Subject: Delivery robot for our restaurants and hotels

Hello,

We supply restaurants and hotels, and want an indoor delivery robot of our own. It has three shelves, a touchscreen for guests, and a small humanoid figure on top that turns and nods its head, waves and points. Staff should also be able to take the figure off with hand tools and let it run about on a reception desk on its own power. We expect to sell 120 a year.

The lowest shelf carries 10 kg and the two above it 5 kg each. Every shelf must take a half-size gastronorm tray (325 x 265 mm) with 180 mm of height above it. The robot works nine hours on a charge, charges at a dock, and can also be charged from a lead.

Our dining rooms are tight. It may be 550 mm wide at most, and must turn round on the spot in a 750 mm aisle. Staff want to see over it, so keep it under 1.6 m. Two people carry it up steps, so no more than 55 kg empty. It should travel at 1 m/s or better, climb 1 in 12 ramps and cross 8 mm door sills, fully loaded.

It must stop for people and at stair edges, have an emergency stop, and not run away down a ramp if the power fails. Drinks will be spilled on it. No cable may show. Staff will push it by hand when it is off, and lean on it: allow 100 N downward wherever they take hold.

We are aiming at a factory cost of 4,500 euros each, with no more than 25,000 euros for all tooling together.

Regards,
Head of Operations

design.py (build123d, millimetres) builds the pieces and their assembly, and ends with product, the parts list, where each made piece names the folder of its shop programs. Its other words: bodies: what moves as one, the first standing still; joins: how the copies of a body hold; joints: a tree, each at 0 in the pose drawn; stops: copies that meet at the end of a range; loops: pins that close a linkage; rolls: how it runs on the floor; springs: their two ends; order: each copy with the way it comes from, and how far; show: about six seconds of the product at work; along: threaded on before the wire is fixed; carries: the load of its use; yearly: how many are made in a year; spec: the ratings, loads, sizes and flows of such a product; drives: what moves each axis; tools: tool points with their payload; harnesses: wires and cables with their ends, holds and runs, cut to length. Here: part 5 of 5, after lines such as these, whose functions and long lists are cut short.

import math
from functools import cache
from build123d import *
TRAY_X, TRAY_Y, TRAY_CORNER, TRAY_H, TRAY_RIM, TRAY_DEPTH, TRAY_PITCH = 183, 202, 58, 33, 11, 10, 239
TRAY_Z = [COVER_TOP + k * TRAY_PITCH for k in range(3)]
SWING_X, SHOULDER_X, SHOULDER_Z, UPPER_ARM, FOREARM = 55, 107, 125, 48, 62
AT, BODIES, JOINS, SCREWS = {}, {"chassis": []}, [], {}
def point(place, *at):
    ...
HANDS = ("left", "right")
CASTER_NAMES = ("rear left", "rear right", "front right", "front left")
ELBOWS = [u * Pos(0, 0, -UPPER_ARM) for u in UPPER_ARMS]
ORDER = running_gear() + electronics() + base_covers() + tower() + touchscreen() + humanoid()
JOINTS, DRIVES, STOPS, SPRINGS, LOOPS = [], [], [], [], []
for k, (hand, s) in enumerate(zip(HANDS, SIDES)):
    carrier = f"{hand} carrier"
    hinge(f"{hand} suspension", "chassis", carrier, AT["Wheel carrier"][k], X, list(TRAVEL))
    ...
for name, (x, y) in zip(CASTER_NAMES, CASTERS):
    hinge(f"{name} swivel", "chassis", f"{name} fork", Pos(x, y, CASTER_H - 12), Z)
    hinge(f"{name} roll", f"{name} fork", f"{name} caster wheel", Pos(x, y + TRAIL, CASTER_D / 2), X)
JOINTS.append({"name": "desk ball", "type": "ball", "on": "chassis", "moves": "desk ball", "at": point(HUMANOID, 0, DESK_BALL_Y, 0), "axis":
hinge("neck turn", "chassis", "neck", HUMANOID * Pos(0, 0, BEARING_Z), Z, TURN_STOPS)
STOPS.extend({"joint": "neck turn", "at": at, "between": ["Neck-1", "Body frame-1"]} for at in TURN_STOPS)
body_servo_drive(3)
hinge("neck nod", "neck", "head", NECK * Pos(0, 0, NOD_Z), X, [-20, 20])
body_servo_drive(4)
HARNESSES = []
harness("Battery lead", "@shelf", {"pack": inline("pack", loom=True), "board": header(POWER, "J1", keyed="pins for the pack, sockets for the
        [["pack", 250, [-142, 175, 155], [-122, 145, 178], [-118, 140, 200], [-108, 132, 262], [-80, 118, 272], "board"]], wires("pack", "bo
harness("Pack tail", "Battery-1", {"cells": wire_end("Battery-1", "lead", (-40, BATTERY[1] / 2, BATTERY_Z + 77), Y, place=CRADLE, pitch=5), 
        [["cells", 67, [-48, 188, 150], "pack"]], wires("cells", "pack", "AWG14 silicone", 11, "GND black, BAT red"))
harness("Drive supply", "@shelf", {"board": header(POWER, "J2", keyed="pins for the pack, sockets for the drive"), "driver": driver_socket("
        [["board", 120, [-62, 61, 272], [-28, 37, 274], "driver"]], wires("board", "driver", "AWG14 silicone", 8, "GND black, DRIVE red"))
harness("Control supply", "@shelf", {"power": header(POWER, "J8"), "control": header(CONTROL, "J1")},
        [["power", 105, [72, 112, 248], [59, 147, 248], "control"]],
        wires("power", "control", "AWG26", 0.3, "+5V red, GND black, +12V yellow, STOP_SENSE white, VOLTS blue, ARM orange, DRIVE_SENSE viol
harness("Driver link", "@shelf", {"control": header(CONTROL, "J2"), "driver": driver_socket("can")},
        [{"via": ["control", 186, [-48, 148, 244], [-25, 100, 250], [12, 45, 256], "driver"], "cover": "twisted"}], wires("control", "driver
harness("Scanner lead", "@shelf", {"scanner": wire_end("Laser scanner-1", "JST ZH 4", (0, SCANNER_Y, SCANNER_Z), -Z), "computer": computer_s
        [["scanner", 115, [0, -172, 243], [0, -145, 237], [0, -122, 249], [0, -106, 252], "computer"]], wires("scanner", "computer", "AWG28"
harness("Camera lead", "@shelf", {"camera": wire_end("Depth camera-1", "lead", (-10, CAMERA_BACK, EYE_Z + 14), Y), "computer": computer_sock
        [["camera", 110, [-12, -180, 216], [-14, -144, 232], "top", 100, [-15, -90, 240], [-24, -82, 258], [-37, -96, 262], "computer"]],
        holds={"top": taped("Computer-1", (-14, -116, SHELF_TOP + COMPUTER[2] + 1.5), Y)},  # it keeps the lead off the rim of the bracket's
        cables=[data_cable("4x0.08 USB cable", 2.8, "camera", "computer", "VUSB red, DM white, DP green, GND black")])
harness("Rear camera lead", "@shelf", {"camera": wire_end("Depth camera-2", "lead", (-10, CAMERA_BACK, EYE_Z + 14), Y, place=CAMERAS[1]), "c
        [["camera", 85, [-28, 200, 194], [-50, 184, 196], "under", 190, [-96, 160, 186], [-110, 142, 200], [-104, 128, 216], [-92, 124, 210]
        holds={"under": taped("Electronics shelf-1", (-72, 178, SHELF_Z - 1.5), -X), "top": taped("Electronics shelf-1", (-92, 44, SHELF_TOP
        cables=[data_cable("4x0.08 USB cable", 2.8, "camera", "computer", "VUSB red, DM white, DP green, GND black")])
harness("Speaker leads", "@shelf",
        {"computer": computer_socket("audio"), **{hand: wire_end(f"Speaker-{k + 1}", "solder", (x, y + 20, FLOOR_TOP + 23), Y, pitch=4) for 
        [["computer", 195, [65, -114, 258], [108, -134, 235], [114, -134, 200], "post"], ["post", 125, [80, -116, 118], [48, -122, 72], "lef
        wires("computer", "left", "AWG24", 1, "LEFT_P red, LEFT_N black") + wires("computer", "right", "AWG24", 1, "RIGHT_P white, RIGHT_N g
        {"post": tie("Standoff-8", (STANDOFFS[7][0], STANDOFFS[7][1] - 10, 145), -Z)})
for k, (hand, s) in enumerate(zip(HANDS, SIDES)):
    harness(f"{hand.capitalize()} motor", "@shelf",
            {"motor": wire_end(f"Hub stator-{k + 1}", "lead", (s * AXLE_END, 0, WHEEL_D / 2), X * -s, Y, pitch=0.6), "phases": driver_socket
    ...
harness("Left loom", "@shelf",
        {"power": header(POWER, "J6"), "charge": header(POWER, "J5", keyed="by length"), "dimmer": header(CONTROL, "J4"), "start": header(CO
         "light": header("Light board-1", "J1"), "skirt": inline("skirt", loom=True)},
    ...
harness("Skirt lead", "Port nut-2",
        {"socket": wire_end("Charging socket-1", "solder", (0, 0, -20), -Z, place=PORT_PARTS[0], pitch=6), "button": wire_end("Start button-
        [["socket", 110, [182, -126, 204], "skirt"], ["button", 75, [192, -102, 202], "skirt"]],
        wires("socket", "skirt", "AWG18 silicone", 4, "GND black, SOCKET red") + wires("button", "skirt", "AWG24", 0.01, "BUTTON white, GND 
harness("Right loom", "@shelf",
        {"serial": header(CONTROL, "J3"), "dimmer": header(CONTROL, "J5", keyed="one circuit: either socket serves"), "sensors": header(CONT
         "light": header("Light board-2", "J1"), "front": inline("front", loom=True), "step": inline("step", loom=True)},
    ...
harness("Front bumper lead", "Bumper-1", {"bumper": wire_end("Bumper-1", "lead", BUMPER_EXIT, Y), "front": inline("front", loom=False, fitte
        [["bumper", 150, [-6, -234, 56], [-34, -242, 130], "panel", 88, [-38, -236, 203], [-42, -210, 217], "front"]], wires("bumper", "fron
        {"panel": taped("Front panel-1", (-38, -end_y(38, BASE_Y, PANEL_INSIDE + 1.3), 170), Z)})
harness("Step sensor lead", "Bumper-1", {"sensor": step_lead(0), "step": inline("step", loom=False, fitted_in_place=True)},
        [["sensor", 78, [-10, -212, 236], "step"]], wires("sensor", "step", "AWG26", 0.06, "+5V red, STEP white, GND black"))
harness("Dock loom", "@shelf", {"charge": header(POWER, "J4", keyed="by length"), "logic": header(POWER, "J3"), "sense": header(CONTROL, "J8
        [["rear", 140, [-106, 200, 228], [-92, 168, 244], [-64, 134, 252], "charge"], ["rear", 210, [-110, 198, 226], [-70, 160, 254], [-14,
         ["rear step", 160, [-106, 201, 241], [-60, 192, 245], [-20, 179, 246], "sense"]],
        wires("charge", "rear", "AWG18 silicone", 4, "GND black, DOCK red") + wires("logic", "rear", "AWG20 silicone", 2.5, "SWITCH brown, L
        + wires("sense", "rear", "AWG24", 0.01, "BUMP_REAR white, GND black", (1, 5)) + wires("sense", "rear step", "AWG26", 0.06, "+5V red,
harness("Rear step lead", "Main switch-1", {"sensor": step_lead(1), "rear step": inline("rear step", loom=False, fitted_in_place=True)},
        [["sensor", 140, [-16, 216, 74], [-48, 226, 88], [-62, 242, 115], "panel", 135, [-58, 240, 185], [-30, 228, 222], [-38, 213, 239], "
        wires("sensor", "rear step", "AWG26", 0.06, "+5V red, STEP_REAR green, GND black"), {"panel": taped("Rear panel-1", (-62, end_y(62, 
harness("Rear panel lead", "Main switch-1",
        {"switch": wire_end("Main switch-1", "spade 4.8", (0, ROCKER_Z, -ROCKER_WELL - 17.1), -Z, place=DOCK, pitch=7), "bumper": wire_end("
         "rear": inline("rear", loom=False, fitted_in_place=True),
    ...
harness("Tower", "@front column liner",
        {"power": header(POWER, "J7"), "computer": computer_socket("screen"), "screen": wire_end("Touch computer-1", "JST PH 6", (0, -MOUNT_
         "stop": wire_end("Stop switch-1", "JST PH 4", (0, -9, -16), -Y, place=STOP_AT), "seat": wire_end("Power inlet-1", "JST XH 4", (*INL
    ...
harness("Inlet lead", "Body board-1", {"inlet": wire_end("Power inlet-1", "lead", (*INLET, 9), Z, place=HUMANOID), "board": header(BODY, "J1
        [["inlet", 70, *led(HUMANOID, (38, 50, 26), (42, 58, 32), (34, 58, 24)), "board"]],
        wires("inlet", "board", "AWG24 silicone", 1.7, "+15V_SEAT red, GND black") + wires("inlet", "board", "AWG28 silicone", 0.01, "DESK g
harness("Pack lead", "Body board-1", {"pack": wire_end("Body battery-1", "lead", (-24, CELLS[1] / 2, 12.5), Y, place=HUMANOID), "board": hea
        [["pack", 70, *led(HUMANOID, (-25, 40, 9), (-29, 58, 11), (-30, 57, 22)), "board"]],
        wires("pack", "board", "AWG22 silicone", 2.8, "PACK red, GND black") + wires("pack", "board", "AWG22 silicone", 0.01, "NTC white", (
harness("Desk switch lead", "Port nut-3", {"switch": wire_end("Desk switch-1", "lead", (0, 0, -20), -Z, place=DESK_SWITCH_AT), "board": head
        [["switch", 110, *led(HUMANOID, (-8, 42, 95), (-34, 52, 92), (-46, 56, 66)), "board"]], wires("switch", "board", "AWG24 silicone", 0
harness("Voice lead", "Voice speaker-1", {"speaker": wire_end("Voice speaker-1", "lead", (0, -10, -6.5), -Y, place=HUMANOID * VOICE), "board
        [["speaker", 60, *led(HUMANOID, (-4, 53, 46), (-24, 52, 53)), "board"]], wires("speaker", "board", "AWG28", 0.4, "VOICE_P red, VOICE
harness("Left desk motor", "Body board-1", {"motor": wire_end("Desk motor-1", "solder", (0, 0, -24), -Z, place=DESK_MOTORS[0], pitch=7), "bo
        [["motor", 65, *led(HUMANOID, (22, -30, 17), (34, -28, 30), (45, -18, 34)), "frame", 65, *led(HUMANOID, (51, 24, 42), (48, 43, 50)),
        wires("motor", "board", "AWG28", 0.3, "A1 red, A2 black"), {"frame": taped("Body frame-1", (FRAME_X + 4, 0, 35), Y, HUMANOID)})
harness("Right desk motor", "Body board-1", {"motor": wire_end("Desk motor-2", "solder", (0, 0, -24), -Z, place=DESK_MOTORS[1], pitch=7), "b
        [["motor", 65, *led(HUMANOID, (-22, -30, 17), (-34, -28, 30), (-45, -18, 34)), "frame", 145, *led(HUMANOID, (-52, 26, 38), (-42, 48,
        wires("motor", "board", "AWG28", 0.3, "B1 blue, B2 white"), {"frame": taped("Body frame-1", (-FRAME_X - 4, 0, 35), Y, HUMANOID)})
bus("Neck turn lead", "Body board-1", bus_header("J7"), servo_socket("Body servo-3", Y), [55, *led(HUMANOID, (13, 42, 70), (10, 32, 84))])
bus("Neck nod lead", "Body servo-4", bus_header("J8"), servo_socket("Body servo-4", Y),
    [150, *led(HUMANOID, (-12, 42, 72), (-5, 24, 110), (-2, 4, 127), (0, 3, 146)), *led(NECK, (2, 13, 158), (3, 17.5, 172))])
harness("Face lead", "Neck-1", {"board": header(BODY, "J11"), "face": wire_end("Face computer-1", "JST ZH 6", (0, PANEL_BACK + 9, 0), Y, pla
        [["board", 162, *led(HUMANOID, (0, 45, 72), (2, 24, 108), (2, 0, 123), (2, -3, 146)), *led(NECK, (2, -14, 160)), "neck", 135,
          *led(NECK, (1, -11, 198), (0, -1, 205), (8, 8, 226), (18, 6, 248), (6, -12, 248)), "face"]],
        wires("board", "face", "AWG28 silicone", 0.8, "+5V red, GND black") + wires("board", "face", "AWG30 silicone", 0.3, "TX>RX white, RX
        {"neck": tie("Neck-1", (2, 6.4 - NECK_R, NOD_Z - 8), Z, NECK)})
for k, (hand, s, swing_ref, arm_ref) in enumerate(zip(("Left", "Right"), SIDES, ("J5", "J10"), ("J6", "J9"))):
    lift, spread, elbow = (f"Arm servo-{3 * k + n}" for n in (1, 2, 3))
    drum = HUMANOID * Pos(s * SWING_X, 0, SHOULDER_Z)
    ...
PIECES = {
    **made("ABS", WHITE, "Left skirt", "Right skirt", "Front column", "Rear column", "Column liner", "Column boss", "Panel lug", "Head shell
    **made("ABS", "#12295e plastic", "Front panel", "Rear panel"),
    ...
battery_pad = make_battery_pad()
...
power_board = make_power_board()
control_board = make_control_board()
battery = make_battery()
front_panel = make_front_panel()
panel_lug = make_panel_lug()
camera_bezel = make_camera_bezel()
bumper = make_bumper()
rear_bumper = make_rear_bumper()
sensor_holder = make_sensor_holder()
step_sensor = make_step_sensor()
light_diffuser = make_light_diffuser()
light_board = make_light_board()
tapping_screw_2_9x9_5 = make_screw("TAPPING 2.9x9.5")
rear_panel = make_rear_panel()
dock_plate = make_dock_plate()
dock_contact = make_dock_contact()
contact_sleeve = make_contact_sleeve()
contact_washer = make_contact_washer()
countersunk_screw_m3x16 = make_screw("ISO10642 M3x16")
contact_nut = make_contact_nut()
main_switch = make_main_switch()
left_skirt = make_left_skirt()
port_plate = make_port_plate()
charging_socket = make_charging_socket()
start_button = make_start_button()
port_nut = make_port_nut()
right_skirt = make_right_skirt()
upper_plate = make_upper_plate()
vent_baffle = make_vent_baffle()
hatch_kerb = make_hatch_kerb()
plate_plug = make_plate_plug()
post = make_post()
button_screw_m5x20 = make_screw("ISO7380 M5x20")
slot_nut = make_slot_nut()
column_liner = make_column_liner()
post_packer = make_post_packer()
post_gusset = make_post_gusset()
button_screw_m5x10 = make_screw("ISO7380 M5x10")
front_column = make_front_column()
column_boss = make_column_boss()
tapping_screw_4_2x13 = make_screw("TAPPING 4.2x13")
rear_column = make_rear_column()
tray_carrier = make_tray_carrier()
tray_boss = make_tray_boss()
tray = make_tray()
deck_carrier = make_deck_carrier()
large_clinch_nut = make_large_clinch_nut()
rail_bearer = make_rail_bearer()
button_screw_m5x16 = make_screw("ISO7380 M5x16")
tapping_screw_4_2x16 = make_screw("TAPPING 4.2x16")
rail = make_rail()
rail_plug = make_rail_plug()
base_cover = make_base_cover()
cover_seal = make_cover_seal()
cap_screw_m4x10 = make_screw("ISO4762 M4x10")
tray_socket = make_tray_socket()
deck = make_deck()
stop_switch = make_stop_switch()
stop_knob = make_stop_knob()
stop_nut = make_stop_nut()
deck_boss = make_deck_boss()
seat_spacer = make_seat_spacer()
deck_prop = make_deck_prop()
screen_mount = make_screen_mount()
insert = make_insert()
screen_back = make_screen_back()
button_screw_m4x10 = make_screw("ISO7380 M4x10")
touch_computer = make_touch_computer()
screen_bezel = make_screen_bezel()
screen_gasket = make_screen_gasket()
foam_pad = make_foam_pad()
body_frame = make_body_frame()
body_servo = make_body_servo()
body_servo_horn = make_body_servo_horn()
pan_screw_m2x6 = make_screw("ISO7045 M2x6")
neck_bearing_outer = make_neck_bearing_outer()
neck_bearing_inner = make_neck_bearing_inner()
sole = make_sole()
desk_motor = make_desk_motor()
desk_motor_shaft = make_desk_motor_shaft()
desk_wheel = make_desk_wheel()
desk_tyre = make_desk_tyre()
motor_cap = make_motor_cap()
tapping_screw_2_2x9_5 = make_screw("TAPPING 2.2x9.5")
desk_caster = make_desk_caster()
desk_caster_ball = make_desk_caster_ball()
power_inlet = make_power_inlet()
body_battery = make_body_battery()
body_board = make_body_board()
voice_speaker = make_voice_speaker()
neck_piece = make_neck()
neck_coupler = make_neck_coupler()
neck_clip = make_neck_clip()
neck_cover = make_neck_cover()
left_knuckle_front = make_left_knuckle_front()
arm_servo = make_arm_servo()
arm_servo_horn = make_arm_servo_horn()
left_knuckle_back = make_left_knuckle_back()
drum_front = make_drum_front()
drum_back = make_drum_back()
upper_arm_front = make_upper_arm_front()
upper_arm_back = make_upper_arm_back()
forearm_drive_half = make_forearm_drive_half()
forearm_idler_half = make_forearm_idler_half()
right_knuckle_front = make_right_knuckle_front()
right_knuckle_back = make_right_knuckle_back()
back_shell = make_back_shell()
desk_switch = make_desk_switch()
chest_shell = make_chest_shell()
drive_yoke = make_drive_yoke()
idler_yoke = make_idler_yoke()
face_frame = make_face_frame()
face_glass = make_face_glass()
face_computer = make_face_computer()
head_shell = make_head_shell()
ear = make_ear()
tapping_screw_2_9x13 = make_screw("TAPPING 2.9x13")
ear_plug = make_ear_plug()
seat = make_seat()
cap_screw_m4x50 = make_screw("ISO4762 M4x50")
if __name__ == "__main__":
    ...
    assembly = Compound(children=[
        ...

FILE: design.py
        *[place * battery_pad for place in AT["Battery pad"]],  # Battery pad
        *[place * button_screw_m4x8 for place in AT["Button screw M4x8"]],  # Button screw M4x8
        *[place * battery_strap for place in AT["Battery strap"]],  # Battery strap
        *[place * caster_bridge for place in AT["Caster bridge"]],  # Caster bridge
        *[place * standoff for place in AT["Standoff"]],  # Standoff
        *[place * caster_plate for place in AT["Caster plate"]],  # Caster plate
        *[place * caster_fork for place in AT["Caster fork"]],  # Caster fork
        *[place * caster_wheel for place in AT["Caster wheel"]],  # Caster wheel
        *[place * button_screw_m5x8 for place in AT["Button screw M5x8"]],  # Button screw M5x8
        *[place * bridge_spacer for place in AT["Bridge spacer"]],  # Bridge spacer
        *[place * cap_screw_m6x80 for place in AT["Cap screw M6x80"]],  # Cap screw M6x80
        *[place * electronics_shelf for place in AT["Electronics shelf"]],  # Electronics shelf
        *[place * board_standoff for place in AT["Board standoff"]],  # Board standoff
        *[place * grommet for place in AT["Grommet"]],  # Grommet
        *[place * motor_driver for place in AT["Motor driver"]],  # Motor driver
        *[place * computer for place in AT["Computer"]],  # Computer
        *[place * pillar for place in AT["Pillar"]],  # Pillar
        *[place * scanner_bracket for place in AT["Scanner bracket"]],  # Scanner bracket
        *[place * laser_scanner for place in AT["Laser scanner"]],  # Laser scanner
        *[place * camera_bracket for place in AT["Camera bracket"]],  # Camera bracket
        *[place * depth_camera for place in AT["Depth camera"]],  # Depth camera
        *[place * power_board for place in AT["Power board"]],  # Power board
        *[place * control_board for place in AT["Control board"]],  # Control board
        *[place * battery for place in AT["Battery"]],  # Battery
        *[place * front_panel for place in AT["Front panel"]],  # Front panel
        *[place * panel_lug for place in AT["Panel lug"]],  # Panel lug
        *[place * camera_bezel for place in AT["Camera bezel"]],  # Camera bezel
        *[place * bumper for place in AT["Bumper"]],  # Bumper
        *[place * rear_bumper for place in AT["Rear bumper"]],  # Rear bumper
        *[place * sensor_holder for place in AT["Sensor holder"]],  # Sensor holder
        *[place * step_sensor for place in AT["Step sensor"]],  # Step sensor
        *[place * light_diffuser for place in AT["Light diffuser"]],  # Light diffuser
        *[place * light_board for place in AT["Light board"]],  # Light board
        *[place * tapping_screw_2_9x9_5 for place in AT["Tapping screw 2.9x9.5"]],  # Tapping screw 2.9x9.5
        *[place * rear_panel for place in AT["Rear panel"]],  # Rear panel
        *[place * dock_plate for place in AT["Dock plate"]],  # Dock plate
        *[place * dock_contact for place in AT["Dock contact"]],  # Dock contact
        *[place * contact_sleeve for place in AT["Contact sleeve"]],  # Contact sleeve
        *[place * contact_washer for place in AT["Contact washer"]],  # Contact washer
        *[place * countersunk_screw_m3x16 for place in AT["Countersunk screw M3x16"]],  # Countersunk screw M3x16
        *[place * contact_nut for place in AT["Contact nut"]],  # Contact nut
        *[place * main_switch for place in AT["Main switch"]],  # Main switch
        *[place * left_skirt for place in AT["Left skirt"]],  # Left skirt
        *[place * port_plate for place in AT["Port plate"]],  # Port plate
        *[place * charging_socket for place in AT["Charging socket"]],  # Charging socket
        *[place * start_button for place in AT["Start button"]],  # Start button
        *[place * port_nut for place in AT["Port nut"]],  # Port nut
        *[place * right_skirt for place in AT["Right skirt"]],  # Right skirt
        *[place * upper_plate for place in AT["Upper plate"]],  # Upper plate
        *[place * vent_baffle for place in AT["Vent baffle"]],  # Vent baffle
        *[place * hatch_kerb for place in AT["Hatch kerb"]],  # Hatch kerb
        *[place * plate_plug for place in AT["Plate plug"]],  # Plate plug
        *[place * post for place in AT["Post"]],  # Post
        *[place * button_screw_m5x20 for place in AT["Button screw M5x20"]],  # Button screw M5x20
        *[place * slot_nut for place in AT["Slot nut"]],  # Slot nut
        *[place * column_liner for place in AT["Column liner"]],  # Column liner
        *[place * post_packer for place in AT["Post packer"]],  # Post packer
        *[place * post_gusset for place in AT["Post gusset"]],  # Post gusset
        *[place * button_screw_m5x10 for place in AT["Button screw M5x10"]],  # Button screw M5x10
        *[place * front_column for place in AT["Front column"]],  # Front column
        *[place * column_boss for place in AT["Column boss"]],  # Column boss
        *[place * tapping_screw_4_2x13 for place in AT["Tapping screw 4.2x13"]],  # Tapping screw 4.2x13
        *[place * rear_column for place in AT["Rear column"]],  # Rear column
        *[place * tray_carrier for place in AT["Tray carrier"]],  # Tray carrier
        *[place * tray_boss for place in AT["Tray boss"]],  # Tray boss
        *[place * tray for place in AT["Tray"]],  # Tray
        *[place * deck_carrier for place in AT["Deck carrier"]],  # Deck carrier
        *[place * large_clinch_nut for place in AT["Large clinch nut"]],  # Large clinch nut
        *[place * rail_bearer for place in AT["Rail bearer"]],  # Rail bearer
        *[place * button_screw_m5x16 for place in AT["Button screw M5x16"]],  # Button screw M5x16
        *[place * tapping_screw_4_2x16 for place in AT["Tapping screw 4.2x16"]],  # Tapping screw 4.2x16
        *[place * rail for place in AT["Rail"]],  # Rail
        *[place * rail_plug for place in AT["Rail plug"]],  # Rail plug
        *[place * base_cover for place in AT["Base cover"]],  # Base cover
        *[place * cover_seal for place in AT["Cover seal"]],  # Cover seal
        *[place * cap_screw_m4x10 for place in AT["Cap screw M4x10"]],  # Cap screw M4x10
        *[place * tray_socket for place in AT["Tray socket"]],  # Tray socket
        *[place * deck for place in AT["Deck"]],  # Deck
        *[place * stop_switch for place in AT["Stop switch"]],  # Stop switch
        *[place * stop_knob for place in AT["Stop knob"]],  # Stop knob
        *[place * stop_nut for place in AT["Stop nut"]],  # Stop nut
        *[place * deck_boss for place in AT["Deck boss"]],  # Deck boss
        *[place * seat_spacer for place in AT["Seat spacer"]],  # Seat spacer
        *[place * deck_prop for place in AT["Deck prop"]],  # Deck prop
        *[place * screen_mount for place in AT["Screen mount"]],  # Screen mount
        *[place * insert for place in AT["Insert"]],  # Insert
        *[place * screen_back for place in AT["Screen back"]],  # Screen back
        *[place * button_screw_m4x10 for place in AT["Button screw M4x10"]],  # Button screw M4x10
        *[place * touch_computer for place in AT["Touch computer"]],  # Touch computer
        *[place * screen_bezel for place in AT["Screen bezel"]],  # Screen bezel
        *[place * screen_gasket for place in AT["Screen gasket"]],  # Screen gasket
        *[place * foam_pad for place in AT["Foam pad"]],  # Foam pad
        *[place * body_frame for place in AT["Body frame"]],  # Body frame
        *[place * body_servo for place in AT["Body servo"]],  # Body servo
        *[place * body_servo_horn for place in AT["Body servo horn"]],  # Body servo horn
        *[place * pan_screw_m2x6 for place in AT["Pan screw M2x6"]],  # Pan screw M2x6
        *[place * neck_bearing_outer for place in AT["Neck bearing outer"]],  # Neck bearing outer
        *[place * neck_bearing_inner for place in AT["Neck bearing inner"]],  # Neck bearing inner
        *[place * sole for place in AT["Sole"]],  # Sole
        *[place * desk_motor for place in AT["Desk motor"]],  # Desk motor
        *[place * desk_motor_shaft for place in AT["Desk motor shaft"]],  # Desk motor shaft
        *[place * desk_wheel for place in AT["Desk wheel"]],  # Desk wheel
        *[place * desk_tyre for place in AT["Desk tyre"]],  # Desk tyre
        *[place * motor_cap for place in AT["Motor cap"]],  # Motor cap
        *[place * tapping_screw_2_2x9_5 for place in AT["Tapping screw 2.2x9.5"]],  # Tapping screw 2.2x9.5
        *[place * desk_caster for place in AT["Desk caster"]],  # Desk caster
        *[place * desk_caster_ball for place in AT["Desk caster ball"]],  # Desk caster ball
        *[place * power_inlet for place in AT["Power inlet"]],  # Power inlet
        *[place * body_battery for place in AT["Body battery"]],  # Body battery
        *[place * body_board for place in AT["Body board"]],  # Body board
        *[place * voice_speaker for place in AT["Voice speaker"]],  # Voice speaker
        *[place * neck_piece for place in AT["Neck"]],  # Neck
        *[place * neck_coupler for place in AT["Neck coupler"]],  # Neck coupler
        *[place * neck_clip for place in AT["Neck clip"]],  # Neck clip
        *[place * neck_cover for place in AT["Neck cover"]],  # Neck cover
        *[place * left_knuckle_front for place in AT["Left knuckle front"]],  # Left knuckle front
        *[place * arm_servo for place in AT["Arm servo"]],  # Arm servo
        *[place * arm_servo_horn for place in AT["Arm servo horn"]],  # Arm servo horn
        *[place * left_knuckle_back for place in AT["Left knuckle back"]],  # Left knuckle back
        *[place * drum_front for place in AT["Drum front"]],  # Drum front
        *[place * drum_back for place in AT["Drum back"]],  # Drum back
        *[place * upper_arm_front for place in AT["Upper arm front"]],  # Upper arm front
        *[place * upper_arm_back for place in AT["Upper arm back"]],  # Upper arm back
        *[place * forearm_drive_half for place in AT["Forearm drive half"]],  # Forearm drive half
        *[place * forearm_idler_half for place in AT["Forearm idler half"]],  # Forearm idler half
        *[place * right_knuckle_front for place in AT["Right knuckle front"]],  # Right knuckle front
        *[place * right_knuckle_back for place in AT["Right knuckle back"]],  # Right knuckle back
        *[place * back_shell for place in AT["Back shell"]],  # Back shell
        *[place * desk_switch for place in AT["Desk switch"]],  # Desk switch
        *[place * chest_shell for place in AT["Chest shell"]],  # Chest shell
        *[place * drive_yoke for place in AT["Drive yoke"]],  # Drive yoke
        *[place * idler_yoke for place in AT["Idler yoke"]],  # Idler yoke
        *[place * face_frame for place in AT["Face frame"]],  # Face frame
        *[place * face_glass for place in AT["Face glass"]],  # Face glass
        *[place * face_computer for place in AT["Face computer"]],  # Face computer
        *[place * head_shell for place in AT["Head shell"]],  # Head shell
        *[place * ear for place in AT["Ear"]],  # Ear
        *[place * tapping_screw_2_9x13 for place in AT["Tapping screw 2.9x13"]],  # Tapping screw 2.9x13
        *[place * ear_plug for place in AT["Ear plug"]],  # Ear plug
        *[place * seat for place in AT["Seat"]],  # Seat
        *[place * cap_screw_m4x50 for place in AT["Cap screw M4x50"]],  # Cap screw M4x50
    ])

product = {
    "name": "Tray delivery robot with a seated social robot",
    "yearly": 120,
    "pieces": PIECES,
    "bodies": BODIES,
    "joins": JOINS,
    "joints": JOINTS,
    "stops": STOPS,
    "loops": LOOPS,
    "springs": SPRINGS,
    "drives": DRIVES,
    "rolls": {"along": [0, -1, 0], "wheels": [[f"{hand} wheel", f"Tyre-{k + 1}"] for k, hand in enumerate(HANDS)] + [[f"{name} roll", f"Caster wheel-{k + 1}"] for k, name in enumerate(CASTER_NAMES)]},
    "tools": [{"on": f"Tray-{n}", "at": [0, 0, z + TRAY_H - TRAY_DEPTH], "payload_kg": kg} for n, z, kg in zip((3, 1, 2), TRAY_Z, (10, 5, 5))]
             + [{"on": f"Forearm drive half-{k + 1}", "at": point(ELBOWS[k], 0, 0, -FOREARM), "payload_kg": 0} for k in range(2)],
    "carries": [{"on": ["Tray-3"], "newtons": 100}, {"on": ["Tray-1"], "newtons": 50}, {"on": ["Tray-2"], "newtons": 50}, {"on": ["Seat-1"], "newtons": 25}],
    "harnesses": HARNESSES,
    "order": ORDER,
    "show": [{"light": True, "seconds": 0.3},
             {"move": {"roll": 500, "neck turn": -30}, "seconds": 1.6},
             {"move": {"neck turn": 20, "neck nod": -12, "left lift": -160, "left spread": 15, "left elbow": -30, "right lift": -50, "right elbow": -50}, "seconds": 1},
             {"move": {"left spread": 55, "left elbow": -5}, "seconds": 0.4},
             {"move": {"left spread": 20, "left elbow": -35}, "seconds": 0.4},
             {"move": {"left lift": -85, "right lift": -85, "right spread": 30, "neck turn": 0}, "seconds": 0.6},
             {"move": {"left swing": -45, "right swing": -45, "neck nod": 14}, "seconds": 0.6},
             {"move": {"left swing": 0, "right swing": 0, "neck nod": 0}, "seconds": 0.5},
             {"move": {"roll": 0, **{f"{hand} {joint}": 0 for hand in HANDS for joint in ("lift", "spread", "elbow")}}, "seconds": 1.6}],
    "spec": {"grams": 45000, "size": [482, None, 1445], "volts": 25.9, "run_hours": 9},
}
